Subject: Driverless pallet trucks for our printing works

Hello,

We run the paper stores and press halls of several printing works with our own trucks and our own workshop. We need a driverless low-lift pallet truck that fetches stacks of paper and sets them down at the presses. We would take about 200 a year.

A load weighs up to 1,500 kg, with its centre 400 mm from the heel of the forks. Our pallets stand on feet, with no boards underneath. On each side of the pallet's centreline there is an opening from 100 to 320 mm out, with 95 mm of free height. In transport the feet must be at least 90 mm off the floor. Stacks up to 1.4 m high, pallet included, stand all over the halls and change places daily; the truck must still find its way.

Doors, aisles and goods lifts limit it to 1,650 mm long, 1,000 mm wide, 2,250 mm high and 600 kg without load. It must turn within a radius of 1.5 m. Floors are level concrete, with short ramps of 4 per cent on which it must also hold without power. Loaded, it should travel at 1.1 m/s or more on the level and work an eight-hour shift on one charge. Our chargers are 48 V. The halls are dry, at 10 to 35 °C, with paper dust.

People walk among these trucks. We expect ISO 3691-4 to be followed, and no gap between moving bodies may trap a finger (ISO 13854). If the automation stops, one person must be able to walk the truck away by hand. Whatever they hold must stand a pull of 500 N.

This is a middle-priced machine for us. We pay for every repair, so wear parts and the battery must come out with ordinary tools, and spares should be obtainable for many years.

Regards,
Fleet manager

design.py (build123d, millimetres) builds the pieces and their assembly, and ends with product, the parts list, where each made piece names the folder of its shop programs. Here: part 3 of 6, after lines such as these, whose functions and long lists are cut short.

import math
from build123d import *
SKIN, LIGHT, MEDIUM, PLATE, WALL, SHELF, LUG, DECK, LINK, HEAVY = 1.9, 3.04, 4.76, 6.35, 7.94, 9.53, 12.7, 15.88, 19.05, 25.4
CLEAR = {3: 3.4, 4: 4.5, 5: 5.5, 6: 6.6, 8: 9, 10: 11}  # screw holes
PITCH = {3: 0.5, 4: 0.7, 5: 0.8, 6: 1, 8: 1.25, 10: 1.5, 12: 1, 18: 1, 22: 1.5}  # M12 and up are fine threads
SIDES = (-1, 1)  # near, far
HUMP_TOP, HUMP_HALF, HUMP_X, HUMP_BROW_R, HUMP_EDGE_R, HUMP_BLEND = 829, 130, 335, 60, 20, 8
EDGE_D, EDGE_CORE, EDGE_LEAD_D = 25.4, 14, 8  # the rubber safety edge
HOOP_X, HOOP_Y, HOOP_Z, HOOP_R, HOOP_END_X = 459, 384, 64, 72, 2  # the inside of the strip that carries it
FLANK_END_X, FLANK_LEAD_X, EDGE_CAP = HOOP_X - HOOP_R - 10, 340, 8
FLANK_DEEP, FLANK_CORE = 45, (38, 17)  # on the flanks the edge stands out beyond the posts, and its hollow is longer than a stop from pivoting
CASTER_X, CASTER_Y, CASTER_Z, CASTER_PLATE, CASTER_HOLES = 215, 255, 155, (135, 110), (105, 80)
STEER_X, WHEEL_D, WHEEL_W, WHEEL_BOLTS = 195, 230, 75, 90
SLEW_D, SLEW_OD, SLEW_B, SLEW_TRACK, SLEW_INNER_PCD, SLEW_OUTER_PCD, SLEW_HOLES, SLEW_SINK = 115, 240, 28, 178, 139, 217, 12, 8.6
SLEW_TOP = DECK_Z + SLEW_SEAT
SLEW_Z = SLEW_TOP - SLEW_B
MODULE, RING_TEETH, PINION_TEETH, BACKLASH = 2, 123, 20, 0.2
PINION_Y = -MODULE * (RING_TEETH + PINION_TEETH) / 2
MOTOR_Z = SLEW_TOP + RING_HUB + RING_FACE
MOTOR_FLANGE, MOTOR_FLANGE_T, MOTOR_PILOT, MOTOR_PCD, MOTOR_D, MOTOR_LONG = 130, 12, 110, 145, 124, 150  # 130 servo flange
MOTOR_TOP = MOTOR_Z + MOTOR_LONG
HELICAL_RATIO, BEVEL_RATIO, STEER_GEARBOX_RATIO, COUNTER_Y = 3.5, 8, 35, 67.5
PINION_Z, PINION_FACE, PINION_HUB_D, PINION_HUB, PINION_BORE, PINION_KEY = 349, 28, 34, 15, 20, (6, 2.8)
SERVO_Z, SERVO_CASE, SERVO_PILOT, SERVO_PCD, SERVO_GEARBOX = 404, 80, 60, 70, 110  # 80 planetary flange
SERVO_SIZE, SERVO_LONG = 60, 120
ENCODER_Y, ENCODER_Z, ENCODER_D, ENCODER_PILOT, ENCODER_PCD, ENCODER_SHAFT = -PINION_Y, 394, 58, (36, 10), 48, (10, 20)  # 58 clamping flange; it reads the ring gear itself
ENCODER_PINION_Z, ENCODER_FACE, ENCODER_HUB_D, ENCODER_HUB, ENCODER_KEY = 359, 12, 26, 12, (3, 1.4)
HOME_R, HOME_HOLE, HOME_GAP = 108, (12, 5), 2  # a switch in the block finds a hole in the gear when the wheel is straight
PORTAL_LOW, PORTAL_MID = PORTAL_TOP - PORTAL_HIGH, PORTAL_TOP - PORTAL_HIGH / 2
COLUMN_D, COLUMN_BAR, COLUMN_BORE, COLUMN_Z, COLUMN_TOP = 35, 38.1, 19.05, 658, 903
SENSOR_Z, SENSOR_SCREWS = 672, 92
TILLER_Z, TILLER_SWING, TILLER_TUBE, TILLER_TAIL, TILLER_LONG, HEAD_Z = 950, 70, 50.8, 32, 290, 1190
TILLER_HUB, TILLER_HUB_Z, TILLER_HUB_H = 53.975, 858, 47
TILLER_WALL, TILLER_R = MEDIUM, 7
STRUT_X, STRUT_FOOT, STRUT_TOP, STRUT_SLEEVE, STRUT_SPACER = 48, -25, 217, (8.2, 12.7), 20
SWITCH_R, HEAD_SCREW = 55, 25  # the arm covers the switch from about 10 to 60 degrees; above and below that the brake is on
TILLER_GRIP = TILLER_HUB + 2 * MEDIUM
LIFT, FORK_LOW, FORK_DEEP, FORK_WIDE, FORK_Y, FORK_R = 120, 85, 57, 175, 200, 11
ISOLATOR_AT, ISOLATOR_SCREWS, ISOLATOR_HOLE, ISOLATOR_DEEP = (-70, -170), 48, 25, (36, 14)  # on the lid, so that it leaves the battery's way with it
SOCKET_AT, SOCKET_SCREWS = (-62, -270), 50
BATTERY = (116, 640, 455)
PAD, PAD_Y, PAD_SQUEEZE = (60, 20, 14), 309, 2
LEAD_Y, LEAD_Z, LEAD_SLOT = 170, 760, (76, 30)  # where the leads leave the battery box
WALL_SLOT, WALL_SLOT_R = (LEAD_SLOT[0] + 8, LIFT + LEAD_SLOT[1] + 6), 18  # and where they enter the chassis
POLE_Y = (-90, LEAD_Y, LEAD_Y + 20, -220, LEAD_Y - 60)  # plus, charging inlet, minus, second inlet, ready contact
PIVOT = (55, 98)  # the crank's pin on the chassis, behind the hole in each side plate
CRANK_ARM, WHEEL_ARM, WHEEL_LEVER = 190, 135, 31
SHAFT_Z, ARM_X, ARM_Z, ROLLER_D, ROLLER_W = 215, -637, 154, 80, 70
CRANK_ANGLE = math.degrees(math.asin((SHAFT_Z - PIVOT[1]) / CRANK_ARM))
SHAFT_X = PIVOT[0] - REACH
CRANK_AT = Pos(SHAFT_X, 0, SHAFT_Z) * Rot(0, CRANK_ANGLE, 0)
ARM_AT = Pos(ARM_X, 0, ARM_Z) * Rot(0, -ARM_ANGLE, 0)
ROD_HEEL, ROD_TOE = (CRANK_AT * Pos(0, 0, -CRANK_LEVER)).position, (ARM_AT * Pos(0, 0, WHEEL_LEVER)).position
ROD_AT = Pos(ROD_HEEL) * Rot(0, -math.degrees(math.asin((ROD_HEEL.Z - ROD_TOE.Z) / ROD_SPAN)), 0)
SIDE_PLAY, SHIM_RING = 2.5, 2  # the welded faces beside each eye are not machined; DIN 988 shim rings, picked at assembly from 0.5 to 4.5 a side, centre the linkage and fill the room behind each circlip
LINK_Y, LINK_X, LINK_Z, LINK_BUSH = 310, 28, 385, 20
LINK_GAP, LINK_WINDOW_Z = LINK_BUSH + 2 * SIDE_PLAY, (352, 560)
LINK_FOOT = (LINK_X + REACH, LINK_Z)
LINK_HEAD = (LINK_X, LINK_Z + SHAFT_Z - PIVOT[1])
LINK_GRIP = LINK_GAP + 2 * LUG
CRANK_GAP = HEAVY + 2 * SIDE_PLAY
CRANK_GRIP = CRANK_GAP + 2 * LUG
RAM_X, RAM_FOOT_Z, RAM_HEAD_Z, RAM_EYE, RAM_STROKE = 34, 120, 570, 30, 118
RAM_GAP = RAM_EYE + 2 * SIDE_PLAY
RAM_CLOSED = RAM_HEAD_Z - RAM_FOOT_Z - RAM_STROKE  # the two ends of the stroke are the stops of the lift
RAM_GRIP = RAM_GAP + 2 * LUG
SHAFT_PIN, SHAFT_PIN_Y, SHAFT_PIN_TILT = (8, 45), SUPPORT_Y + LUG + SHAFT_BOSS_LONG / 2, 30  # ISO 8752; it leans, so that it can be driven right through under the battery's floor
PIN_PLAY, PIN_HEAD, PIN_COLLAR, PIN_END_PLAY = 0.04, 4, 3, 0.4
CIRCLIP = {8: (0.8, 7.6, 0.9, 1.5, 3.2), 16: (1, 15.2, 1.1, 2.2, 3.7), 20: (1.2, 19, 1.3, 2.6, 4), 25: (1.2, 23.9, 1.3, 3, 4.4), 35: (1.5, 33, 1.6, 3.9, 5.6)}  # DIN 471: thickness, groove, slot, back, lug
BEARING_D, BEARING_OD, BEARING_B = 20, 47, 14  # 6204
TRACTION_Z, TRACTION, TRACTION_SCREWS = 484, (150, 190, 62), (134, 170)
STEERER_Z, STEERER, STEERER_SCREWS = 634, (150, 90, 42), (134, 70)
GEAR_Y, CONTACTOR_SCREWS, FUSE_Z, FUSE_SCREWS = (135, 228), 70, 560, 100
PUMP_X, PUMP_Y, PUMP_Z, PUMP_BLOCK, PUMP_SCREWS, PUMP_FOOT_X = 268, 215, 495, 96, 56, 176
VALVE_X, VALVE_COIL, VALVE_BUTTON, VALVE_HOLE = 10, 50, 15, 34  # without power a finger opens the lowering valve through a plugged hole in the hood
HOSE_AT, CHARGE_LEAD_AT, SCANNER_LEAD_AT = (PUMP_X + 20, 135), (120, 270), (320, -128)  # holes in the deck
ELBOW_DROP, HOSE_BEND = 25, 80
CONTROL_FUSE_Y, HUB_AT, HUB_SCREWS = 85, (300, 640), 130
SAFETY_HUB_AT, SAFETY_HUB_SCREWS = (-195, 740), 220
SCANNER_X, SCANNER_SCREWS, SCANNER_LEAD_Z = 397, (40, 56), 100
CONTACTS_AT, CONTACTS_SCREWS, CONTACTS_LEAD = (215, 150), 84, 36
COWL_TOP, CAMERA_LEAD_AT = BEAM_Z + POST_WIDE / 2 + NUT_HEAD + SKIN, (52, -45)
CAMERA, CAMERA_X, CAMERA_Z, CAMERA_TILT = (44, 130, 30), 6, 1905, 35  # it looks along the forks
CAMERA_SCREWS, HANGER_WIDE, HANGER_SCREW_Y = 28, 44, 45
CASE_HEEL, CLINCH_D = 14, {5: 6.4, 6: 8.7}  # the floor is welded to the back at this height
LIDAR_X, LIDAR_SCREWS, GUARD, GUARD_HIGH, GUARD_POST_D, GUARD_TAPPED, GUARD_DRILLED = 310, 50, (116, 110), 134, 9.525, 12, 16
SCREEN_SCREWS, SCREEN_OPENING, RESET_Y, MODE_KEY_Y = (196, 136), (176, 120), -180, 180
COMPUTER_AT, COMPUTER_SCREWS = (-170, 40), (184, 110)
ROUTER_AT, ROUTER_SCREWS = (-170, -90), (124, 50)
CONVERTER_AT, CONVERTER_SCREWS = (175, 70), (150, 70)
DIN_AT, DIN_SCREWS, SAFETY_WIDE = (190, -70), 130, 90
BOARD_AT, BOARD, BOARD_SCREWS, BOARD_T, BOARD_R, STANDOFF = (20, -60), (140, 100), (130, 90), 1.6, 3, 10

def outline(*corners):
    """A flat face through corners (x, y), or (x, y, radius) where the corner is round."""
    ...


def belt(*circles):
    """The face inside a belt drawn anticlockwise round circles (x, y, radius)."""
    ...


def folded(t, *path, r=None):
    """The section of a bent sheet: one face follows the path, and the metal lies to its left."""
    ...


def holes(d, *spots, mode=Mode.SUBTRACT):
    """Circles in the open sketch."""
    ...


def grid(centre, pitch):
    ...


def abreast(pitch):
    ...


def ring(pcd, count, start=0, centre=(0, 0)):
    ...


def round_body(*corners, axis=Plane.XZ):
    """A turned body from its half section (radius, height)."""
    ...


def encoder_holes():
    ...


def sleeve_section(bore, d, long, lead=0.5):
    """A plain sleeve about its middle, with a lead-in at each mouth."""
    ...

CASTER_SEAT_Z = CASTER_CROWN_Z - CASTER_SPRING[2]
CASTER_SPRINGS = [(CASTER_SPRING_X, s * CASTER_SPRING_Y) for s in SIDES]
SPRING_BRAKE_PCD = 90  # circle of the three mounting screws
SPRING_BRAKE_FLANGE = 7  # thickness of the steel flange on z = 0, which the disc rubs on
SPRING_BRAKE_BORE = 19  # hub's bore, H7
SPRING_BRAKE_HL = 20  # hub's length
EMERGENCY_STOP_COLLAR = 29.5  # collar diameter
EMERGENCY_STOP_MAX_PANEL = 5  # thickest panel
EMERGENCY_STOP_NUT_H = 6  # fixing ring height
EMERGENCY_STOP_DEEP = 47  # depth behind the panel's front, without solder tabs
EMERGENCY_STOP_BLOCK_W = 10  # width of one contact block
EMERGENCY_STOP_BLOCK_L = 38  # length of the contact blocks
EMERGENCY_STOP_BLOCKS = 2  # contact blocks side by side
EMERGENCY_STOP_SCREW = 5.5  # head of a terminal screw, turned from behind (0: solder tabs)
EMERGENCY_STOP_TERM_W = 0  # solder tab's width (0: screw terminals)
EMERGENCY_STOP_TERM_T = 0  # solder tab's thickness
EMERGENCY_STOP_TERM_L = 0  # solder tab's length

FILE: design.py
def make_emergency_stop_contacts():
    top = -EMERGENCY_STOP_MAX_PANEL - EMERGENCY_STOP_NUT_H - 2
    with BuildPart() as contacts:
        with Locations((0, 0, top - 3)):
            Box(EMERGENCY_STOP_COLLAR, EMERGENCY_STOP_COLLAR, 6)  # coupling on the body's end
        fillet(contacts.edges().filter_by(Axis.Z), 2)
        with Locations((0, 0, (top - 6 - EMERGENCY_STOP_DEEP) / 2)):
            with GridLocations(EMERGENCY_STOP_BLOCK_W, 0, EMERGENCY_STOP_BLOCKS, 1):
                Box(EMERGENCY_STOP_BLOCK_W - 0.3, EMERGENCY_STOP_BLOCK_L, EMERGENCY_STOP_DEEP + top - 6)
        if EMERGENCY_STOP_SCREW:
            with GridLocations(EMERGENCY_STOP_BLOCK_W, EMERGENCY_STOP_BLOCK_L, EMERGENCY_STOP_BLOCKS, 2):
                with Locations((0, 0, 8 - EMERGENCY_STOP_DEEP)):
                    Box(4.5, 12, 4.5, mode=Mode.SUBTRACT)  # the wire goes in at the block's end
            with GridLocations(EMERGENCY_STOP_BLOCK_W, EMERGENCY_STOP_BLOCK_L - 10, EMERGENCY_STOP_BLOCKS, 2):
                with Locations((0, 0, -EMERGENCY_STOP_DEEP)):
                    Cylinder(EMERGENCY_STOP_SCREW / 2 + 0.5, 6, mode=Mode.SUBTRACT)
                with Locations((0, 0, 2.2 - EMERGENCY_STOP_DEEP)):
                    Cylinder(EMERGENCY_STOP_SCREW / 2, 2.4)  # terminal screw, sunk
                with Locations((0, 0, 1 - EMERGENCY_STOP_DEEP)):
                    Box(EMERGENCY_STOP_SCREW, 1, 1.6, mode=Mode.SUBTRACT)
        else:
            with Locations((0, 0, -EMERGENCY_STOP_DEEP - EMERGENCY_STOP_TERM_L / 2)):
                with GridLocations(EMERGENCY_STOP_BLOCK_W, EMERGENCY_STOP_BLOCK_L - 1.6 * EMERGENCY_STOP_TERM_W, EMERGENCY_STOP_BLOCKS, 2):
                    Box(EMERGENCY_STOP_TERM_W, EMERGENCY_STOP_TERM_T, EMERGENCY_STOP_TERM_L)
    return contacts.part


RIVET_NUT_D = 5  # thread
RIVET_NUT_BODY = 6.9  # body diameter
RIVET_NUT_HEAD = 10  # head diameter
RIVET_NUT_HT = 1  # head thickness
RIVET_NUT_L = 13  # whole length before setting
RIVET_NUT_TL = 5.5  # threaded length, at the far end
RIVET_NUT_NECK = 5.6  # bore of the thin-walled neck


def make_rivet_nut_nut():
    with BuildPart() as nut:
        Cylinder(RIVET_NUT_HEAD / 2, RIVET_NUT_HT, align=(Align.CENTER, Align.CENTER, Align.MIN))
        Cylinder(RIVET_NUT_BODY / 2, RIVET_NUT_L - RIVET_NUT_HT, align=(Align.CENTER, Align.CENTER, Align.MAX))
        chamfer(nut.faces().sort_by(Axis.Z)[0].edges(), 0.4)
        with Locations((0, 0, (RIVET_NUT_HT - RIVET_NUT_L) / 2 - 0.3)):
            with PolarLocations(RIVET_NUT_BODY / 2, 24):  # straight knurl
                Box(0.3, 0.06 * RIVET_NUT_BODY, RIVET_NUT_L - RIVET_NUT_HT - 0.6, mode=Mode.SUBTRACT)
        Cylinder(RIVET_NUT_D / 2, 3 * RIVET_NUT_L, mode=Mode.SUBTRACT)
        with Locations((0, 0, RIVET_NUT_HT - RIVET_NUT_L + RIVET_NUT_TL)):  # the neck that folds
            Cylinder(RIVET_NUT_NECK / 2, RIVET_NUT_L, align=(Align.CENTER, Align.CENTER, Align.MIN), mode=Mode.SUBTRACT)
    return nut.part


GREASE_NIPPLE_D = 6  # thread, major diameter
GREASE_NIPPLE_DEEP = 5.5  # length of the thread
GREASE_NIPPLE_AF = 7  # hexagon, across flats
GREASE_NIPPLE_BODY = 3  # height of the hexagon
GREASE_NIPPLE_ANGLE = 0  # the head's lean from the thread's axis
GREASE_NIPPLE_Z = 3  # height at which the head's axis leaves the thread's
GREASE_NIPPLE_OUT = 0  # along the head's axis to its foot
GREASE_NIPPLE_HEAD = 6.5  # diameter of the head's bead, which the coupler grips


def make_grease_nipple_nipple():
    lean = math.radians(GREASE_NIPPLE_ANGLE)
    along = (math.sin(lean), 0, math.cos(lean))
    with BuildPart() as nipple:
        Cylinder(GREASE_NIPPLE_D / 2, GREASE_NIPPLE_DEEP, align=(Align.CENTER, Align.CENTER, Align.MAX))
        chamfer(nipple.edges().group_by(Axis.Z)[0], 0.6)
        with BuildSketch():
            RegularPolygon(GREASE_NIPPLE_AF / 2, 6, major_radius=False, rotation=30)  # a flat faces +x
        extrude(amount=GREASE_NIPPLE_BODY)
        with BuildSketch(Plane(origin=(0, 0, GREASE_NIPPLE_Z), x_dir=(along[2], 0, -along[0]), z_dir=(0, -1, 0))):  # half the head
            f = GREASE_NIPPLE_OUT
            Polygon((0, 0), (3, 0), (3, f), (2.45, f + 1.4), (2.45, f + 2.8), (GREASE_NIPPLE_HEAD / 2, f + 3.8), (GREASE_NIPPLE_HEAD / 2, f + 4.9), (1.6, f + 7.5), (0, f + 7.5), align=None)
        revolve(axis=Axis((0, 0, GREASE_NIPPLE_Z), along))
        with Locations(Plane(origin=(0, 0, GREASE_NIPPLE_Z), x_dir=(along[2], 0, -along[0]), z_dir=along).offset(GREASE_NIPPLE_OUT + 7.5)):
            Cylinder(1, 1, mode=Mode.SUBTRACT)
            with Locations((0, 0, -0.9)):
                Sphere(0.9)  # the ball that closes it
        with Locations((0, 0, -GREASE_NIPPLE_DEEP)):
            Cylinder(1.25, GREASE_NIPPLE_DEEP + GREASE_NIPPLE_Z, align=(Align.CENTER, Align.CENTER, Align.MIN), mode=Mode.SUBTRACT)
    return nipple.part


# Bought parts, to their catalogue sizes

CAP_HEAD = {3: (5.5, 2.5), 4: (7, 3), 5: (8.5, 4), 6: (10, 5), 8: (13, 6), 10: (16, 8), 12: (18, 10)}  # ISO 4762: head, key
BUTTON_HEAD = {4: (7.6, 2.2, 2.5), 5: (9.5, 2.75, 3), 6: (10.5, 3.3, 4)}  # ISO 7380: head, height, key
UP = (Align.CENTER, Align.CENTER, Align.MIN)
DOWN = (Align.CENTER, Align.CENTER, Align.MAX)


def socket_screw(section, top, key, deep):
    with BuildPart() as screw:
        add(round_body(*section))
        with BuildSketch(Plane.XY.offset(top)):
            RegularPolygon(key / 2, 6, major_radius=False)
        extrude(amount=-deep, mode=Mode.SUBTRACT)
    return screw.part


def shank(d, long):
    return [(0, -long), (d / 2 - 0.5, -long), (d / 2, 0.5 - long), (d / 2, 0)]


def make_cap_screw(d, long):
    head, key = CAP_HEAD[d]
    return socket_screw([*shank(d, long), (head / 2, 0), (head / 2, 0.9 * d), (head / 2 - 0.1 * d, d), (0, d)], d, key, 0.55 * d)


def make_button_screw(d, long):
    head, high, key = BUTTON_HEAD[d]
    return socket_screw([*shank(d, long), (head / 2, 0), (head / 2, 0.15 * high), (0.42 * head, 0.6 * high), (0.25 * head, high), (0, high)], high, key, 0.6 * high)


def make_set_screw(d, long):
    return socket_screw([*shank(d, long), (0, 0)], 0, d / 2, 0.4 * long)


def make_ring(bore, d, high):
    return round_body((bore / 2, 0), (d / 2, 0), (d / 2, high), (bore / 2, high))


def make_nut(d, flats, high):
    with BuildPart() as nut:
        with BuildSketch():
            RegularPolygon(flats / 2, 6, major_radius=False)
            Circle(d / 2, mode=Mode.SUBTRACT)
        extrude(amount=high)
    return nut.part


def make_clinch_nut(d, body, high):
    return round_body((d / 2, -0.9), (CLINCH_D[d] / 2, -0.9), (CLINCH_D[d] / 2, 0), (body / 2, 0), (body / 2, high), (d / 2, high))


def make_circlip(d):
    t, groove, _, back, lug = CIRCLIP[d]
    with BuildPart() as clip:
        with BuildSketch():
            with Locations((0, 0.2 * back)):
                Circle(groove / 2 + 0.8 * back)
            with Locations((0, -0.3 * groove)):
                Rectangle(0.2 * d + 2 * lug, groove, align=(Align.CENTER, Align.MAX))
            Circle(groove / 2 + lug, mode=Mode.INTERSECT)
            Circle(groove / 2, mode=Mode.SUBTRACT)
            Rectangle(0.18 * d, d, align=(Align.CENTER, Align.MAX), mode=Mode.SUBTRACT)
        extrude(amount=t)
    return clip.part


def make_spring_pin(d, long):
    with BuildPart() as pin:
        add(round_body(*sleeve_section(0.6 * d, d, long, 0.1)))
        Box(d, 0.12 * d, long, align=(Align.MIN, Align.CENTER, Align.CENTER), mode=Mode.SUBTRACT)
    return pin.part


BUSH_PRESS = 0.06  # a wrapped bush is this much larger than its seat


def make_plain_bush(bore, d, long):
    return round_body(*sleeve_section(bore, d + BUSH_PRESS, long, 0.2))


def make_flanged_bush(bore, d, long, flange):
    wall, r = (d - bore) / 2, (d + BUSH_PRESS) / 2
    return round_body((bore / 2, wall - long), (r - 0.2, wall - long), (r, wall - long + 0.6), (r, 0), (flange / 2, 0), (flange / 2, wall), (bore / 2, wall))


def make_key(size, long):
    with BuildPart() as key:
        Box(size + 0.02, size + 0.02, long)  # tight in its P9 seat
    return key.part


def make_cable_bush(hole, long):
    r = 1.04 * hole / 2  # squeezed in its hole
    return round_body((hole / 2 - 2, -long), (r - 1, -long), (r, 1.5 - long), (r, 0), (r + 2.5, 0), (r + 2.5, 2, 0.8), (hole / 2 - 2, 2, 1))


def make_blanking_plug(hole, long, high):
    r = 1.04 * hole / 2  # squeezed in its hole
    return round_body((hole / 2 - 2, -long), (r - 1, -long), (r, 1.5 - long), (r, 0), (r + 2, 0), (r + 2 - 0.7 * high, high), (0, high), (0, -0.5), (hole / 2 - 2, -0.5))


def make_shim_ring(bore, d):
    return make_ring(bore + 0.06, d, SHIM_RING)


def make_battery_pad():
    long, wide, high = PAD
    with BuildPart() as pad:
        with BuildSketch(Plane.YZ):
            add(outline((-wide / 2, 0), (-wide / 2, -high, wide / 2 - 0.5), (wide / 2, -high, wide / 2 - 0.5), (wide / 2, 0)))
        extrude(amount=long / 2, both=True)
    return pad.part


def make_lead_grommet():
    long, wide = LEAD_SLOT
    with BuildPart() as grommet:
        for more, high in ((0.8, -PLATE), (6, 2)):  # its neck is squeezed in the slot
            with BuildSketch():
                SlotOverall(long + more, wide + more)
                SlotOverall(long - 4, wide - 4, mode=Mode.SUBTRACT)
            extrude(amount=high)
    return grommet.part


def make_wall_grommet():
    wide, high = WALL_SLOT
    with BuildPart() as grommet:
        for more, thick in ((0.8, -WALL), (6, 2)):  # its neck is squeezed in the slot
            with BuildSketch():
                RectangleRounded(wide + more, high + more, WALL_SLOT_R + more / 2)
                RectangleRounded(wide - 4, high - 4, WALL_SLOT_R - 2, mode=Mode.SUBTRACT)
            extrude(amount=thick)
    return grommet.part

def make_safety_edge():
    x, y, deep, half = HOOP_X + MEDIUM, HOOP_Y + MEDIUM, EDGE_D - MEDIUM, EDGE_D / 2
    with BuildPart() as edge:
        with BuildLine() as path:
            FilletPolyline((FLANK_END_X, -y), (x, -y), (x, y), (FLANK_END_X, y), radius=HOOP_R + MEDIUM)
        with BuildSketch(Plane((FLANK_END_X, -y, 0), (0, -1, 0), (-1, 0, 0))):
            add(outline((0, -half), (deep, -half, half - 0.5), (deep, half, half - 0.5), (0, half)))
            holes(EDGE_CORE, (deep / 2, 0))
        sweep(path=path.line)
        with BuildSketch(Plane.YZ.offset(FLANK_END_X)):  # end caps
            holes(EDGE_CORE + 1, *[(s * (y + deep / 2), 0) for s in SIDES], mode=Mode.ADD)
        extrude(amount=EDGE_CAP)
        with BuildSketch(Plane.YZ.offset(x)):
            Circle(EDGE_LEAD_D / 2)
        extrude(amount=-2 * MEDIUM)
    return edge.part


def make_flank_edge():  # the far one, on y = 0; turned over it is the near one
    half, step = EDGE_D / 2, FLANK_DEEP - EDGE_D + MEDIUM
    with BuildPart() as edge:
        with BuildSketch(Plane.YZ.offset(HOOP_END_X)):
            add(outline((0, -half), (FLANK_DEEP, -half, half - 0.5), (FLANK_DEEP, half, half - 0.5), (0, half)))
        extrude(amount=FLANK_END_X - HOOP_END_X)
        with BuildSketch(Plane.YZ.offset(HOOP_END_X + EDGE_CAP)):
            with Locations((FLANK_DEEP / 2, 0)):
                SlotOverall(*FLANK_CORE)
        extrude(amount=FLANK_END_X - HOOP_END_X - EDGE_CAP - step, mode=Mode.SUBTRACT)
        with BuildSketch():  # its front cap slopes down to the front edge
            add(outline((FLANK_END_X - step, FLANK_DEEP), (FLANK_END_X, FLANK_DEEP - step), (FLANK_END_X, FLANK_DEEP)))
        extrude(amount=half, both=True, mode=Mode.SUBTRACT)
        with BuildSketch(Plane.XZ):
            holes(EDGE_LEAD_D, (FLANK_LEAD_X, 0), mode=Mode.ADD)
        extrude(amount=2 * MEDIUM)
    return edge.part


def make_bearing_inner():
    return round_body((10, 0), (14.3, 0), (14.3, 4), (13, 7), (14.3, 10), (14.3, BEARING_B), (10, BEARING_B))


def make_bearing_outer():  # with its balls and seals
    return round_body((14.4, 0.3), (20, 0.3), (20, 0), (BEARING_OD / 2, 0), (BEARING_OD / 2, BEARING_B), (20, BEARING_B), (20, 13.7), (14.4, 13.7), (14.4, 10), (13.1, 7), (14.4, 4))


def make_load_wheel_core():
    half, seat = ROLLER_W / 2, ROLLER_W / 2 - BEARING_B
    r = (BEARING_OD - 0.02) / 2  # N7
    return round_body((r, -half), (30, -half), (30, half), (r, half), (r, seat), (20.5, seat), (20.5, -seat), (r, -seat))


def make_tyre(bore, d, wide, r):
    return round_body((bore / 2, -wide / 2), (d / 2, -wide / 2, r), (d / 2, wide / 2, r), (bore / 2, wide / 2))


def make_drive_wheel_rim():  # its axis is z; the web lies from 3 to 15
    half = WHEEL_W / 2
    with BuildPart() as rim:
        add(round_body((30, 3), (80, 3, 6), (82, -half), (92, -half), (92, half), (82, half), (80, 15, 6), (30, 15)))
        with Locations(*[(*p, 15) for p in ring(WHEEL_BOLTS, 5)]):
            Hole(CLEAR[10] / 2)
    return rim.part


def make_slewing_outer_ring():
    track, mid = SLEW_TRACK / 2 + 0.1, SLEW_B / 2
    with BuildPart() as outer:
        add(round_body((track, 0), (SLEW_OD / 2 - 1, 0), (SLEW_OD / 2, 1), (SLEW_OD / 2, SLEW_B - 1), (SLEW_OD / 2 - 1, SLEW_B), (track, SLEW_B), (track, mid + 8), (track + 8, mid), (track, mid - 8)))
        with Locations(*[Pos(*p) * Rot(180, 0, 0) for p in ring(SLEW_OUTER_PCD, SLEW_HOLES, 15)]):
            CounterBoreHole(CLEAR[8] / 2, 7, SLEW_SINK)
    return outer.part


def make_slewing_inner_ring():  # with its rollers
    track, mid = SLEW_TRACK / 2, SLEW_B / 2
    with BuildPart() as inner:
        add(round_body((SLEW_D / 2, 0), (track, 0), (track, mid - 8), (track + 8, mid), (track, mid + 8), (track, SLEW_B), (SLEW_D / 2, SLEW_B)))
        with Locations(*[(*p, SLEW_B) for p in ring(SLEW_INNER_PCD, SLEW_HOLES)]):
            Hole(CLEAR[8] / 2)
    return inner.part


AXLE_AT = Pos(0, 0, WHEEL_D / 2) * Rot(-90, 0, 0)  # the gearbox stands on the floor under the steering axis; this z is the wheel's axis
GEAR_Z, GEAR_TOP, CASE_FLANGE = 252, 274, 20  # the helical stage


def make_gearbox_housing():
    with BuildPart() as housing:
        add(round_body((0, SLEW_Z - CASE_FLANGE), (82, SLEW_Z - CASE_FLANGE), (82, SLEW_Z), (SLEW_D / 2 - 0.02, SLEW_Z), (SLEW_D / 2 - 0.02, SLEW_Z + 19), (SLEW_D / 2 - 1, SLEW_Z + 20), (0, SLEW_Z + 20)))
        with BuildSketch(Plane.XY.offset(GEAR_Z - 12)):
            add(belt((0, 0, 44), (0, COUNTER_Y, 60)))
        extrude(amount=SLEW_Z - CASE_FLANGE - GEAR_Z + 12)
        with BuildSketch(Plane.XZ.offset(-41)):
            add(belt((0, WHEEL_D / 2, 80), (36, GEAR_Z - 10, 0), (-36, GEAR_Z - 10, 0)))
        extrude(amount=-50)
        with Locations(AXLE_AT):
            add(round_body((0, 91), (46, 91), (42, 116, 4), (0, 116)))
            add(round_body((0, 40), (20.05, 40), (20.05, 47.8), (74, 47.8), (74, 80), (20.05, 80), (20.05, 108.2), (0, 108.2)), mode=Mode.SUBTRACT)
        with Locations((0, COUNTER_Y)):
            add(round_body((0, 160), (10.05, 160), (10.05, GEAR_Z - 0.2), (54, GEAR_Z - 0.2), (54, GEAR_TOP + 2), (10.05, GEAR_TOP + 2), (10.05, 281.2), (0, 281.2)), mode=Mode.SUBTRACT)
        add(round_body((0, 243.8), (8.05, 243.8), (8.05, GEAR_Z - 2), (17, GEAR_Z - 2), (17, GEAR_TOP + 0.2), (12.55, GEAR_TOP + 0.2), (12.55, 311), (19, 311), (19, SLEW_TOP), (0, SLEW_TOP)), mode=Mode.SUBTRACT)
        with Locations(*[(*p, SLEW_Z) for p in ring(SLEW_INNER_PCD, SLEW_HOLES)]):
            Hole(4, depth=CASE_FLANGE - 2)
    return housing.part


def make_gearbox_input():
    r, top = COUNTER_Y / (1 + HELICAL_RATIO) - 0.15, MOTOR_Z - 13
    with BuildPart() as shaft:
        add(round_body((0, 244), (8, 244), (8, GEAR_Z), (r, GEAR_Z), (r, GEAR_TOP), (12.5, GEAR_TOP), (12.5, 312), (18, 312), (18, top), (11, top), (11, 320), (0, 320)))
        with Locations((0, 11, top)):
            Box(6, 5.6, 40, align=DOWN, mode=Mode.SUBTRACT)
    return shaft.part


def make_gearbox_countershaft():
    r = COUNTER_Y * HELICAL_RATIO / (1 + HELICAL_RATIO) - 0.15
    return round_body((0, 165), (7, 165), (9, 188), (10, 190), (10, GEAR_Z), (r, GEAR_Z), (r, GEAR_TOP), (10, GEAR_TOP), (10, 281), (0, 281))


def make_gearbox_output():
    with BuildPart() as shaft:
        add(round_body((0, 5), (29, 5), (29.98, 6), (29.98, 15), (56, 15), (56, 33), (20, 33), (20, 48), (72, 48), (72, 58.2), (50, 60), (50, 55), (20, 55), (20, 108), (0, 108)))
        with Locations(*[(*p, 33) for p in ring(WHEEL_BOLTS, 5)]):
            Hole(5)
    return shaft.part


BRAKE_SCREWS = ring(SPRING_BRAKE_PCD, 3, 180)
BRAKE_KEY_AT = (0, SPRING_BRAKE_BORE / 2 - 0.5, SPRING_BRAKE_FLANGE + SPRING_BRAKE_HL / 2)


def make_drive_motor_stator():
    with BuildPart() as motor:
        with BuildSketch():
            Rectangle(MOTOR_FLANGE, MOTOR_FLANGE)
            Circle(82.5, mode=Mode.INTERSECT)
            holes(CLEAR[8], *ring(MOTOR_PCD, 4, 45))
        extrude(amount=MOTOR_FLANGE_T)
        Cylinder(MOTOR_PILOT / 2 - 0.01, 5, align=DOWN)
        Cylinder(MOTOR_D / 2, MOTOR_LONG, align=UP)
        with Locations((0, 0, 25)):
            with PolarLocations(MOTOR_D / 2, 24):  # cooling ribs
                Box(8, 6, MOTOR_LONG - 50, align=UP, mode=Mode.SUBTRACT)
        with Locations((MOTOR_D / 2 + 6, 0, MOTOR_LONG - 45)):  # terminal box
            Box(36, 56, 56)
        add(round_body((0, -5), (12.55, -5), (12.55, 19.8), (36.7, 19.8), (36.7, 120.2), (12.55, 120.2), (12.55, 128), (30, 128), (30, 138), (12.55, 138), (12.55, MOTOR_LONG), (0, MOTOR_LONG)), mode=Mode.SUBTRACT)
        with Locations(*[(*p, MOTOR_LONG) for p in BRAKE_SCREWS]):
            Hole(5 / 2, depth=14)
    return motor.part


def make_drive_motor_rotor():
    stub, end = SPRING_BRAKE_BORE / 2, MOTOR_LONG + SPRING_BRAKE_FLANGE + SPRING_BRAKE_HL + 2
    with BuildPart() as rotor:
        add(round_body((0, -53), (11, -53), (11, -5), (12.5, -5), (12.5, 20), (36, 20), (36, 120), (12.5, 120), (12.5, MOTOR_LONG), (stub, MOTOR_LONG), (stub, end), (0, end)))
        with Locations((0, 10.5, -32)):
            Box(6, 6, 32, mode=Mode.SUBTRACT)
        with Locations(Pos(0, 0, MOTOR_LONG) * Pos(BRAKE_KEY_AT)):
            Box(6, 6, 18, mode=Mode.SUBTRACT)
    return rotor.part


def make_steering_gearbox():
    with BuildPart() as box:
        Cylinder(SERVO_CASE / 2, SERVO_GEARBOX, align=UP)
        Cylinder(SERVO_PILOT / 2, 3, align=DOWN)
        with BuildSketch(Plane.XY.offset(SERVO_GEARBOX)):
            RectangleRounded(SERVO_CASE + 1, SERVO_CASE + 1, 5)
        extrude(amount=-22)
        add(round_body((0, -3), (12.55, -3), (12.55, 19.8), (31, 19.8), (31, 50.2), (5.05, 50.2), (5.05, SERVO_GEARBOX), (0, SERVO_GEARBOX)), mode=Mode.SUBTRACT)
        with Locations(*ring(SERVO_PCD, 4, 45)):
            Cylinder(3, 13, align=UP, mode=Mode.SUBTRACT)
    return box.part


STEER_KEY_X, STEER_KEY_Z = 9.5, PINION_Z + 20 - SERVO_Z


def make_steering_output():
    end, shoulder = PINION_Z + 1 - SERVO_Z, PINION_Z + PINION_FACE + PINION_HUB - SERVO_Z
    with BuildPart() as shaft:
        add(round_body((0, end), (PINION_BORE / 2, end), (PINION_BORE / 2, shoulder), (12.5, shoulder), (12.5, 20), (30, 20), (30, 50), (0, 50)))
        with Locations((STEER_KEY_X, 0, STEER_KEY_Z)):
            Box(6, 6, 32, mode=Mode.SUBTRACT)
    return shaft.part


def make_steering_sun():
    return round_body((0, 50.5), (5, 50.5), (5, SERVO_GEARBOX), (0, SERVO_GEARBOX))


def make_steering_stator():
    with BuildPart() as motor:
        with BuildSketch():
            RectangleRounded(SERVO_SIZE, SERVO_SIZE, 8)
        extrude(amount=SERVO_LONG)
        with Locations((0, -SERVO_SIZE / 2 - 5, SERVO_LONG - 30)):  # plugs
            Box(36, 10, 24)
        add(round_body((0, 0), (7.05, 0), (7.05, 11.8), (16.5, 11.8), (16.5, 80.2), (7.05, 80.2), (7.05, 96), (20, 96), (20, 108), (0, 108)), mode=Mode.SUBTRACT)
    return motor.part


def make_steering_rotor():
    return round_body((0, 0), (7, 0), (7, 12), (16, 12), (16, 80), (7, 80), (7, 104), (0, 104))


ENCODER_LONG, ENCODER_KEY_AT, ENCODER_KEY_LONG = 70, (ENCODER_SHAFT[0] / 2 - 0.3, 0, -ENCODER_PILOT[1] - ENCODER_SHAFT[1] / 2), 14


def make_wheel_encoder():  # its flange is z = 0
    (pilot, low), bore = ENCODER_PILOT, ENCODER_SHAFT[0] / 2 + 0.05
    with BuildPart() as encoder:
        add(round_body((bore, -low), (pilot / 2, -low), (pilot / 2, 0), (ENCODER_D / 2, 0), (ENCODER_D / 2, ENCODER_LONG, 3), (7, ENCODER_LONG), (7, ENCODER_LONG + 12), (0, ENCODER_LONG + 12),
                       (0, 24.2), (12.2, 24.2), (12.2, 17.8), (bore, 17.8)))
        with Locations(*encoder_holes()):
            Cylinder(4 / 2, 8, align=UP, mode=Mode.SUBTRACT)
    return encoder.part


def make_wheel_encoder_shaft():
    r, end = ENCODER_SHAFT[0] / 2, -ENCODER_PILOT[1] - ENCODER_SHAFT[1]
    with BuildPart() as shaft:
        add(round_body((0, end), (r - 0.5, end), (r, end + 0.5), (r, 18), (12, 18), (12, 24), (0, 24)))
        with Locations(ENCODER_KEY_AT):
            Box(ENCODER_KEY[0], ENCODER_KEY[0], ENCODER_KEY_LONG, mode=Mode.SUBTRACT)
    return shaft.part


SENSOR_HUB_D, SENSOR_HUB_Z, SENSOR_SCREW_Z = 51, 660, 666


def make_angle_sensor():
    with BuildPart() as sensor:
        with BuildSketch(Plane.XY.offset(PORTAL_LOW)):
            SlotCenterToCenter(SENSOR_SCREWS, 20)
            holes(CLEAR[5], *[(s * SENSOR_SCREWS / 2, 0) for s in SIDES])
        extrude(amount=-3)
        with Locations((0, 0, SENSOR_Z)):
            Cylinder(38, PORTAL_LOW - SENSOR_Z, align=UP)
        with Locations((0, 0, SENSOR_Z)):
            Cylinder(SENSOR_HUB_D / 2 + 0.5, PORTAL_LOW - SENSOR_Z, align=UP, mode=Mode.SUBTRACT)
        with Locations((0, -40, SENSOR_Z + 10)):  # plug
            Box(14, 14, 14)
    return sensor.part


def make_angle_sensor_hub():
    with BuildPart() as hub:
        with Locations((0, 0, SENSOR_HUB_Z)):
            add(make_ring(COLUMN_D, SENSOR_HUB_D, 26))
        with BuildSketch(Plane.XZ):
            holes(6, (0, SENSOR_SCREW_Z), mode=Mode.ADD)
        extrude(amount=SENSOR_HUB_D, mode=Mode.SUBTRACT)
    return hub.part


RAM_NECK, RAM_BASE, RAM_PISTON, RAM_PORT_Z = 29, 22, 40, 60


def ram_eye(way):
    with BuildPart() as eye:
        with BuildSketch(Plane.XZ):
            Circle(25)
            with Locations((0, way * RAM_NECK / 2)):
                Rectangle(40, RAM_NECK)
            Circle(12.55, mode=Mode.SUBTRACT)
        extrude(amount=RAM_EYE / 2, both=True)
    return eye.part


def make_cylinder_barrel():
    floor, top = RAM_NECK + RAM_BASE, RAM_CLOSED - RAM_NECK - 12
    gland = floor + RAM_PISTON + RAM_STROKE
    with BuildPart() as barrel:
        add(round_body((0, RAM_NECK), (28, RAM_NECK), (30, RAM_NECK + 2), (30, top - 2), (28, top), (15.05, top), (15.05, gland), (25, gland), (25, floor), (0, floor)))
        add(ram_eye(1))
        with Locations(Pos(0, 26, RAM_PORT_Z) * Rot(-90, 0, 0)):  # port with its hose-burst valve
            Cylinder(11, 14, align=UP)
    return barrel.part


def make_cylinder_rod():
    tail = RAM_NECK + RAM_BASE - RAM_CLOSED
    with BuildPart() as rod:
        add(round_body((0, tail), (24.95, tail), (24.95, tail + RAM_PISTON), (15, tail + RAM_PISTON), (15, 2 - RAM_NECK), (0, 2 - RAM_NECK)))
        add(ram_eye(-1))
    return rod.part


PACK_HALF, PACK_FLANGE, PACK_SCREWS = 28, 5, grid((0, 0), (78, 78))


def pack_flange(way):
    with BuildPart() as flange:
        with BuildSketch(Plane.XY.offset(way * PACK_HALF)):
            RectangleRounded(PUMP_BLOCK - 2, PUMP_BLOCK - 2, 8)
            holes(CLEAR[6], *PACK_SCREWS)
            Circle(42, mode=Mode.SUBTRACT)
        extrude(amount=way * PACK_FLANGE)
    return flange.part


def make_power_pack_block():
    with BuildPart() as block:
        Box(PUMP_BLOCK, PUMP_BLOCK, 2 * PACK_HALF)
        with Locations(*[(*p, s * PACK_HALF) for p in PACK_SCREWS for s in SIDES]):
            Cylinder(3, 28, mode=Mode.SUBTRACT)
        with Locations(Pos(VALVE_X, PUMP_BLOCK / 2) * Rot(-90, 0, 0)):  # lowering valve's coil, and its button for the hand
            Cylinder(18, VALVE_COIL, align=UP)
            Cylinder(7, VALVE_COIL + VALVE_BUTTON, align=UP)
        with Locations(Pos(HOSE_AT[0] - PUMP_X, -PUMP_BLOCK / 2) * Rot(90, 0, 0)):  # pressure port, with an elbow that points down
            Cylinder(11, PUMP_Y - PUMP_BLOCK / 2 - HOSE_AT[1] + 10, align=UP)
        with Locations((HOSE_AT[0] - PUMP_X, HOSE_AT[1] - PUMP_Y)):
            Cylinder(8, ELBOW_DROP, align=DOWN)
        with BuildSketch(Plane.YZ.offset(-PUMP_BLOCK / 2)):
            holes(8, *[(s * PUMP_SCREWS / 2, 0) for s in SIDES], mode=Mode.ADD)
        extrude(amount=16, mode=Mode.SUBTRACT)
    return block.part


def make_power_pack_motor():
    with BuildPart() as motor:
        add(round_body((0, PACK_HALF), (45, PACK_HALF), (45, 180, 8), (0, 180)))
        add(pack_flange(1))
        with Locations(*[(0, s * 22, 180) for s in SIDES]):  # terminals
            Cylinder(5, 12, align=UP)
    return motor.part


def make_power_pack_tank():
    with BuildPart() as tank:
        add(round_body((0, -142), (45, -142, 12), (45, -PACK_HALF), (42, -PACK_HALF), (42, -139, 9), (0, -139)))
        add(pack_flange(-1))
    return tank.part


def flanged_module(size, screws, screw, flange=3, fins=0, plugs=()):
    """An electrical unit on a screw flange, with cooling fins and plugs (x, y, width) on its face."""
    wide, high, deep = size
    body = screws[0] - 2.4 * screw
    with BuildPart() as unit:
        with BuildSketch():
            RectangleRounded(wide, high, 3)
            holes(CLEAR[screw], *set(grid((0, 0), screws)))
        extrude(amount=flange)
        with BuildSketch():
            RectangleRounded(body, high, 4)
        extrude(amount=deep)
        if fins:
            with Locations((0, high / 5, deep)):
                with GridLocations(body / (fins + 1), 0, fins, 1):
                    Box(4, high / 2, 10, mode=Mode.SUBTRACT)
        for x, y, long in plugs:
            with Locations((x, y, deep)):
                Box(long, 14, 10, align=UP)
    return unit.part


def make_traction_controller():
    return flanged_module(TRACTION, TRACTION_SCREWS, 6, 4, plugs=[(x, 70, 14) for x in (-44, -22, 0, 22, 44)] + [(0, -70, 70)])


def make_steering_controller():
    return flanged_module(STEERER, STEERER_SCREWS, 6, 4, plugs=[(-30, 25, 36), (25, 25, 44)])


def make_contactor():
    return flanged_module((CONTACTOR_SCREWS + 14, 46, 72), (CONTACTOR_SCREWS, 0), 6, plugs=[(-15, 12, 14), (15, 12, 14), (0, -14, 18)])


def make_fuse():
    return flanged_module((FUSE_SCREWS + 16, 32, 26), (FUSE_SCREWS, 0), 6, plugs=[(-30, 0, 14), (30, 0, 14)])


def hub_ports(screws):
    return [(x, y) for x in range(20 - screws // 2, screws // 2, 30) for y in (16, -16)]


def make_sensor_hub():
    return flanged_module((HUB_SCREWS + 14, 60, 20), (HUB_SCREWS, 0), 5, plugs=[(x, y, 14) for x, y in hub_ports(HUB_SCREWS)])


def make_safety_hub():
    *ports, trunk, bus = hub_ports(SAFETY_HUB_SCREWS)
    return flanged_module((SAFETY_HUB_SCREWS + 14, 60, 20), (SAFETY_HUB_SCREWS, 0), 5, plugs=[(x, y, 14) for x, y in (*ports, bus)] + [(*trunk, 26)])


def make_computer():
    return flanged_module((200, 140, 55), COMPUTER_SCREWS, 4, fins=14, plugs=[(x, -55, 24) for x in (-60, -20, 20, 60)])


def make_router():
    return flanged_module((138, 72, 32), ROUTER_SCREWS, 4, plugs=[(x, 20, 16) for x in (-40, -20, 0, 20, 40)])


def make_converter():
    return flanged_module((166, 98, 40), CONVERTER_SCREWS, 4, fins=10, plugs=[(-40, -36, 30), (40, -36, 30)])


def make_din_rail():  # EN 60715, 35 x 7.5
    with BuildPart() as rail:
        with BuildSketch(Plane.YZ):
            add(folded(1, (-17.5, 6.5), (-13.5, 6.5), (-13.5, 0), (13.5, 0), (13.5, 6.5), (17.5, 6.5), r=0.3))
        extrude(amount=DIN_SCREWS / 2 + 10, both=True)
        with Locations(*[(s * DIN_SCREWS / 2, 0, 1) for s in SIDES]):
            Hole(CLEAR[4] / 2)
    return rail.part


def make_safety_controller():
    with BuildPart() as unit:
        with Locations((0, 0, 3)):
            Box(SAFETY_WIDE, 99, 110, align=UP)
            Box(SAFETY_WIDE, 27.2, 4.5, align=UP, mode=Mode.SUBTRACT)
        with Locations((0, 0, 6.4)):  # its foot hooks behind the rail's lips
            Box(SAFETY_WIDE, 35, 1.1, align=UP, mode=Mode.SUBTRACT)
        with Locations(*[(0, s * 49.5, 113) for s in SIDES]):  # terminal steps
            Box(SAFETY_WIDE, 44, 40, mode=Mode.SUBTRACT)
    return unit.part


def make_standoff():
    with BuildPart() as standoff:
        with BuildSketch():
            RegularPolygon(2.75, 6, major_radius=False)
        extrude(amount=STANDOFF)
        Cylinder(1.5, 6, align=DOWN)
        with Locations((0, 0, STANDOFF)):
            Hole(1.5, depth=7)
    return standoff.part


def make_battery():
    with BuildPart() as battery:
        with BuildSketch():
            RectangleRounded(*BATTERY[:2], 6)
        extrude(amount=BATTERY[2])
        with Locations(*[(-30, y, BATTERY[2]) for y in POLE_Y]):
            Cylinder(9, 5, align=UP)
        with BuildSketch(Plane.XZ):  # lifting eye
            with Locations((0, BATTERY[2] + 15)):
                RectangleRounded(60, 40, 10)
                Circle(10, mode=Mode.SUBTRACT)
        extrude(amount=3, both=True)
    return battery.part


def make_isolator():  # the lid's underside is z = 0
    body, cover = ISOLATOR_DEEP
    with BuildPart() as switch:
        with BuildSketch():
            RectangleRounded(56, 66, 8)
        extrude(amount=-body)
        with BuildSketch(Plane.XY.offset(-body)):  # the cover over its studs; the leads leave it toward -x
            RectangleRounded(44, 56, 6)
        extrude(amount=-cover)
        Cylinder(12, SKIN + 8, align=UP)
        with Locations((0, 0, SKIN + 8)):
            Hole(4 / 2, depth=8)
        with Locations(*abreast(ISOLATOR_SCREWS)):
            Cylinder(3, 13, align=DOWN, mode=Mode.SUBTRACT)
    return switch.part


def make_isolator_handle():
    with BuildPart() as handle:
        Cylinder(14, 8, align=UP)
        with BuildSketch(Plane.XY.offset(8)):
            SlotOverall(60, 12, rotation=90)
        extrude(amount=16)
        with Locations((0, 0, 24)):
            CounterBoreHole(CLEAR[4] / 2, 4, 22)
    return handle.part


def make_charging_plug():
    with BuildPart() as plug:
        for long, wide, low, high in ((104, 66, 0, 18), (86, 52, 18, 24), (92, 56, 24, 44)):
            with BuildSketch(Plane.XY.offset(low)):
                RectangleRounded(long, wide, 14)
            extrude(amount=high - low)
        fillet(plug.edges().group_by(Axis.Z)[-1], 9)
        Cylinder(17, 14, align=DOWN)
        with Locations(*abreast(SOCKET_SCREWS)):
            Cylinder(2.5, 13, align=UP, mode=Mode.SUBTRACT)
    return plug.part


def make_contact_block():
    with BuildPart() as block:
        with BuildSketch():
            with Locations((0, 12)):
                RectangleRounded(CONTACTS_SCREWS + 24, 84, 6)
        extrude(amount=12)
        with Locations(*[(s * CONTACTS_SCREWS / 2, -15, 12) for s in SIDES]):
            CounterBoreHole(CLEAR[6] / 2, 6.5, 7)
    return block.part


def make_contact_plate():
    with BuildPart() as plate:
        with BuildSketch():
            RectangleRounded(64, 24, 4)
        extrude(amount=3)
    return plate.part


def make_photo_sensor():  # M18 x 1; the wall's outer face is z = 0
    return round_body((0, -46), (5, -46), (5, -36), (9, -36), (9, 11), (8, 12), (0, 12))


def make_proximity_switch():  # M12 x 1; it senses at z = 0
    return round_body((0, -46), (4, -46), (4, -38), (6, -38), (6, 0), (0, 0))


def make_scanner_base():
    with BuildPart() as base:
        with BuildSketch():
            RectangleRounded(60, 80, 10)
        extrude(amount=52)
        with Locations(*grid((0, 0), SCANNER_SCREWS)):
            Cylinder(2.5, 13, align=UP, mode=Mode.SUBTRACT)
    return base.part


def make_scanner_window():
    return round_body((0, 52), (24, 52), (29, 84), (29, 92, 3), (0, 92))


def make_lidar_base():
    with BuildPart() as base:
        add(round_body((0, -10), (9, -10), (9, 0), (36, 0), (36, 68, 4), (0, 68)))
        with Locations(*ring(LIDAR_SCREWS, 3)):
            Cylinder(2.5, 13, align=UP, mode=Mode.SUBTRACT)
    return base.part


def make_lidar_window():
    return round_body((0, 68), (31, 68), (35, 90, 20), (33, 122, 10), (0, 122))


def make_camera():  # it looks along -z
    wide, long, deep = CAMERA
    with BuildPart() as camera:
        Box(wide, long, deep)
        fillet(camera.edges().filter_by(Axis.Y), 4)
        with Locations(*[(0, y, -deep / 2) for y in (-40, 0, 40)]):  # lenses
            Cylinder(10, 3, align=DOWN)
        with Locations((0, CAMERA_LEAD_AT[1], deep / 2)):  # socket
            Cylinder(8, 6, align=UP)
        with Locations(*[Pos(x, y) * Rot(90, 0, 0) for x, y in grid((0, 0), (CAMERA_SCREWS, long))]):
            Cylinder(2.5, 24, mode=Mode.SUBTRACT)
    return camera.part


def make_touch_screen():
    with BuildPart() as screen:
        with BuildSketch():
            RectangleRounded(SCREEN_SCREWS[0] + 16, SCREEN_SCREWS[1] + 16, 6)
        extrude(amount=9)
        with Locations((0, 0, 9)):
            Box(156, 90, 1.6, mode=Mode.SUBTRACT)
        with BuildSketch():
            RectangleRounded(SCREEN_OPENING[0] - 2, SCREEN_OPENING[1] - 2, 3)
        extrude(amount=-32)
        with Locations(*grid((0, 0), SCREEN_SCREWS)):
            Cylinder(2, 8, align=UP, mode=Mode.SUBTRACT)
    return screen.part


PANEL_STUD = [(0, -26), (8, -26), (8, -14), (11, -14), (11, 0)]  # M22 x 1.5, with its terminals


def make_signal_tower():
    return round_body(*PANEL_STUD, (26, 0), (26, 34), (15, 34), (15, 106), (18, 106), (18, 173, 5), (0, 173))


def make_tower_lens():
    return round_body((15, 34), (29, 34, 2), (29, 106, 9), (15, 106))


def make_antenna():
    with BuildPart() as antenna:
        with BuildSketch():  # its low housing
            with Locations((34, 0)):
                SlotOverall(96, 30)
        extrude(amount=12)
        fillet(antenna.edges().group_by(Axis.Z)[-1], 4)
        add(round_body(*PANEL_STUD, (8, 0), (8, 14), (7, 98, 6), (0, 98)))
    return antenna.part


def make_buzzer():
    return round_body(*PANEL_STUD, (14.5, 0), (14.5, 8), (13, 8), (13, 42, 3), (0, 42))


def make_reset_button():
    return round_body(*PANEL_STUD, (14.5, 0), (14.5, 11, 1), (11, 11), (11, 13, 1), (0, 13))


def make_mode_switch():
    with BuildPart() as switch:
        add(round_body(*PANEL_STUD, (14.5, 0), (14.5, 11, 1), (9, 11), (9, 20, 1), (0, 20)))
        with Locations((0, 0, 20)):  # keyway
            Box(2, 9, 12, mode=Mode.SUBTRACT)
    return switch.part


def make_main_switch():
    with BuildPart() as switch:
        add(round_body(*PANEL_STUD, (0, 0)))
        with BuildSketch():
            RectangleRounded(64, 64, 5)
        extrude(amount=8)
    return switch.part


def make_main_switch_knob():
    with BuildPart() as knob:
        add(round_body((0, 8), (12, 8), (11, 18, 2), (0, 18)))
        with BuildSketch(Plane.XY.offset(18)):
            SlotOverall(24, 7)
        extrude(amount=10)
    return knob.part


def make_column_boot():
    high, r = TILLER_HUB_Z - HUMP_TOP + 3, 0.95 * COLUMN_D / 2  # stretched over the column
    folds = [(37 - 2 * k - 6 * (k % 2), high * k / 5, 0.8) for k in range(5)]
    return round_body((r, 0), *folds, (r + 6, high), (r, high))


HEAD_BAR = (12, 150)  # x and z of the throttle's bar


def make_tiller_head():
    rows = ((45, 0, 62, 62), (75, 4, 70, 76), (125, 12, 78, 90), (160, 16, 72, 84), (175, 17, 56, 70))  # z, x, depth, width
    with BuildPart() as head:
        for z, x, deep, wide in rows:
            with BuildSketch(Plane.XY.offset(z)):
                with Locations((x, 0)):
                    RectangleRounded(deep, wide, 14)
        loft()
        with BuildSketch():
            RectangleRounded(*rows[0][2:], 14)
        extrude(amount=rows[0][0])
        for s in SIDES:  # a grip loop on each side, and a wing for the lift keys
            x, z = HEAD_BAR
            with BuildLine() as loop:
                FilletPolyline((x, s * 20, z), (x, s * 215, z), (x - 9, s * 170, 30), (x - 9, s * 16, 58), radius=42)
            with BuildSketch(Plane((x, s * 20, z), z_dir=(0, 1, 0))):
                Circle(13)
            sweep(path=loop.line)
            with BuildSketch(Plane.YZ.offset(x - 16)):
                add(outline((s * 24, 58), (s * 125, 42), (s * 24, 112)))
            extrude(amount=14)
        with BuildSketch():
            RectangleRounded(TILLER_TUBE + 0.5, TILLER_TUBE + 0.5, TILLER_R)
        extrude(amount=TILLER_Z + TILLER_LONG - HEAD_Z, mode=Mode.SUBTRACT)
        with BuildSketch(Plane.XZ):
            holes(CLEAR[5], (0, HEAD_SCREW), mode=Mode.ADD)
        extrude(amount=32, both=True, mode=Mode.SUBTRACT)
    return head.part


def make_belly_button():
    with BuildPart() as button:
        with BuildSketch(Plane.XZ):
            add(outline((-8, 175), (44, 175), (40, 189, 9), (-4, 189, 9)))
        extrude(amount=28, both=True)
    return button.part


def make_throttle():
    with BuildPart() as throttle:
        with BuildSketch(Plane.XZ):
            add(belt((0, 0, 20), (30, 8, 7)))
            Circle(13, mode=Mode.SUBTRACT)
        extrude(amount=16, both=True)
    return throttle.part


# Assembly

X, Y, Z = Vector(1, 0, 0), Vector(0, 1, 0), Vector(0, 0, 1)
COUNT = {}


def at(spot, up, across=None):
    """A place whose z points along `up`."""
    up = Vector(up)
    return Plane(spot, across or (Y if abs(up.X) > 0.9 else -X * up.Y if abs(up.Y) > 0.9 else X), up).location


def copies(name, piece, *places):
    COUNT[name] = len(places)
    return [place * piece for place in places]


def every(*names):
    return [f"{name}-{k + 1}" for name in names for k in range(COUNT[name])]


def half(side, *names):
    """The copies on the near (0) or far (1) side."""
    return [c for name in names for c in every(name)[side * COUNT[name] // 2:(side + 1) * COUNT[name] // 2]]


def joined(how, name, *others):
    """Joins each copy to the one of each other piece that stands at its place."""
    joins = []
    for other in others:
        a, b = every(name), every(other)
        most = max(len(a), len(b))
        joins += [[a[k * len(a) // most], b[k * len(b) // most], how] for k in range(most)]
    return joins


def named(names):
    """A piece's name stands for all its copies."""
    return [c for n in names for c in (every(n) if n in COUNT else [n])]


def put(way, travel, *names):
    return {"put": named(names), "from": list(way), "travel": travel}


def lead_in(moves, *names):
    """A step with several straight moves, given from its place outward."""
    return {"put": named(names), "path": [list(move) for move in moves]}


def group(name, *steps):
    return {"group": name, "steps": [{"put": steps[0]}, *steps[1:]]}


def both_sides(travel, *names, way=1):
    """From outside (or, with way = -1, from the middle) on each side."""
    return [put(Y * s * way, travel, *half(k, *names)) for k, s in enumerate(SIDES)]


def made(material, finish, **more):
    return {"material": material, "finish": finish, **more}


def bought(name, material, finish, grams, *threads, **more):
    return {"bought": name, "material": material, "finish": finish, "grams": grams, **({"threads": list(threads)} if threads else {}), **more}


def tapped(d, spots, start, end, male=False):
    return [{"male": male, "d": d, "pitch": PITCH[d], "from": [x, y, start], "to": [x, y, end]} for x, y in spots]


def cable(d, finish, bend=None, **runs):
    """A cable through corners that are fast to each body in turn, bent to `bend` or four diameters where there is room."""
    through = []
    for body, corners in runs.items():
        spots = [Vector(c) for c in corners]
        ways = [(b - a).normalized() for a, b in zip(spots, spots[1:])]
        longs = [(b - a).length for a, b in zip(spots, spots[1:])]
        rooms = [long if k in (0, len(longs) - 1) and len(longs) > 1 else long / 2 for k, long in enumerate(longs)]
        points = [(spots[0], ways[0])]
        for k in range(1, len(ways)):
            run = min((bend or 4 * d) * math.tan(math.radians(ways[k - 1].get_angle(ways[k])) / 2), rooms[k - 1], rooms[k])
            points += [(spots[k] - ways[k - 1] * run, ways[k - 1]), (spots[k] + ways[k] * run, ways[k])]
        points.append((spots[-1], ways[-1]))
        through += [[body, list(spot), list(way)] for k, (spot, way) in enumerate(points) if k == 0 or (spot - points[k - 1][0]).length > 1]
    return {"d": d, "finish": finish, "through": through}


def hinge(name, on, moves, spot, axis, span=None, **more):
    return {"name": name, "type": "hinge", "on": on, "moves": moves, "at": list(spot), "axis": list(axis), **({"range": span} if span else {}), **more}


def pinned(one, other, spot):
    return {"between": [one, other], "at": list(spot), "axis": [0, 1, 0]}


if __name__ == "__main__":
    here, middle = Location(), [(0, 0)]
    steer = Pos(STEER_X, 0, 0)
    motor, axle = steer * Pos(0, 0, MOTOR_Z), steer * AXLE_AT
    brake = steer * Pos(0, 0, MOTOR_TOP)
    servo = Pos(STEER_X, PINION_Y, SERVO_Z)
    mesh = Rot(0, 0, 90 - 90 / PINION_TEETH)  # a gap faces the ring's nearest tooth
    servo_motor = servo * Pos(0, 0, SERVO_GEARBOX)
    encoder, mirrored = Pos(STEER_X, ENCODER_Y, ENCODER_Z), mesh.inverse()
    encoder_pinion = Pos(STEER_X, ENCODER_Y, ENCODER_PINION_Z) * mirrored
    block = Pos(0, 0, MOTOR_Z + HOME_GAP)
    home = block * Pos(STEER_X + HOME_R, 0)
    tiller, head = Pos(STEER_X, 0, TILLER_Z), Pos(STEER_X, 0, HEAD_Z)
    strut = tiller * at((STRUT_X, 0, STRUT_TOP), Y, -Z)
    strut_long = STRUT_TOP - STRUT_FOOT
    casters = [Pos(CASTER_X, s * CASTER_Y, CASTER_Z) for s in SIDES]
    caster_springs = [c * Pos(*p, CASTER_SEAT_Z) for c in casters for p in CASTER_SPRINGS]

    forks = [Pos(0, s * FORK_Y, 0) for s in SIDES]
    cranks, arms, rods = ([f * place for f in forks] for place in (CRANK_AT, ARM_AT, ROD_AT))
    rollers = [a * Pos(-WHEEL_ARM, 0, 0) for a in arms]
    links = [Pos(LINK_HEAD[0], s * LINK_Y, LINK_HEAD[1]) * Rot(0, CRANK_ANGLE, 0) for s in SIDES]
    lug_y, crank_y, ram_y = ((gap + LUG) / 2 for gap in (LINK_GAP, CRANK_GAP, RAM_GAP))
    on_end = Rot(-90, 0, 0)  # z along y
    pivot_pins = [at((PIVOT[0], s * (FORK_Y + CRANK_GRIP / 2), PIVOT[1]), Y * s) for s in SIDES]
    link_pins = [at((x, s * (LINK_Y - LINK_GRIP / 2), z), -Y * s) for s in SIDES for x, z in (LINK_FOOT, LINK_HEAD)]
    shaft_pin = Plane(Pos(SHAFT_X, SHAFT_PIN_Y, SHAFT_Z) * Rot(0, -SHAFT_PIN_TILT, 0))
    arm_pins = [at((ARM_X, s * FORK_Y + k * FORK_WIDE / 2, ARM_Z), Y * k) for s in SIDES for k in SIDES]
    crank_pins = [at((ROD_HEEL.X, s * (FORK_Y - CRANK_GRIP / 2), ROD_HEEL.Z), -Y * s) for s in SIDES]
    ram_pins = [at((RAM_X, RAM_GRIP / 2, z), Y) for z in (RAM_FOOT_Z, RAM_HEAD_Z)]
    tiller_pin = tiller * at((0, -TILLER_GRIP / 2, 0), -Y)
    strut_pins = [tiller * at((STRUT_X, -TILLER_GRIP / 2, z), -Y) for z in (STRUT_FOOT, STRUT_TOP)]
    clipped = lambda pins, d, grip: [p * Pos(0, 0, -grip - PIN_END_PLAY - CIRCLIP[d][2]) for p in pins]
    packed = lambda pins, grip: [p * Pos(0, 0, -grip - SHIM_RING) for p in pins]
    flanking = lambda places, eye, gap: [p * Pos(0, k * (eye + gap) / 4) * on_end * Pos(0, 0, -SHIM_RING / 2) for p in places for k in SIDES]
    pivots, link_feet = [f * Pos(PIVOT[0], 0, PIVOT[1]) for f in forks], [Pos(LINK_FOOT[0], s * LINK_Y, LINK_Z) for s in SIDES]
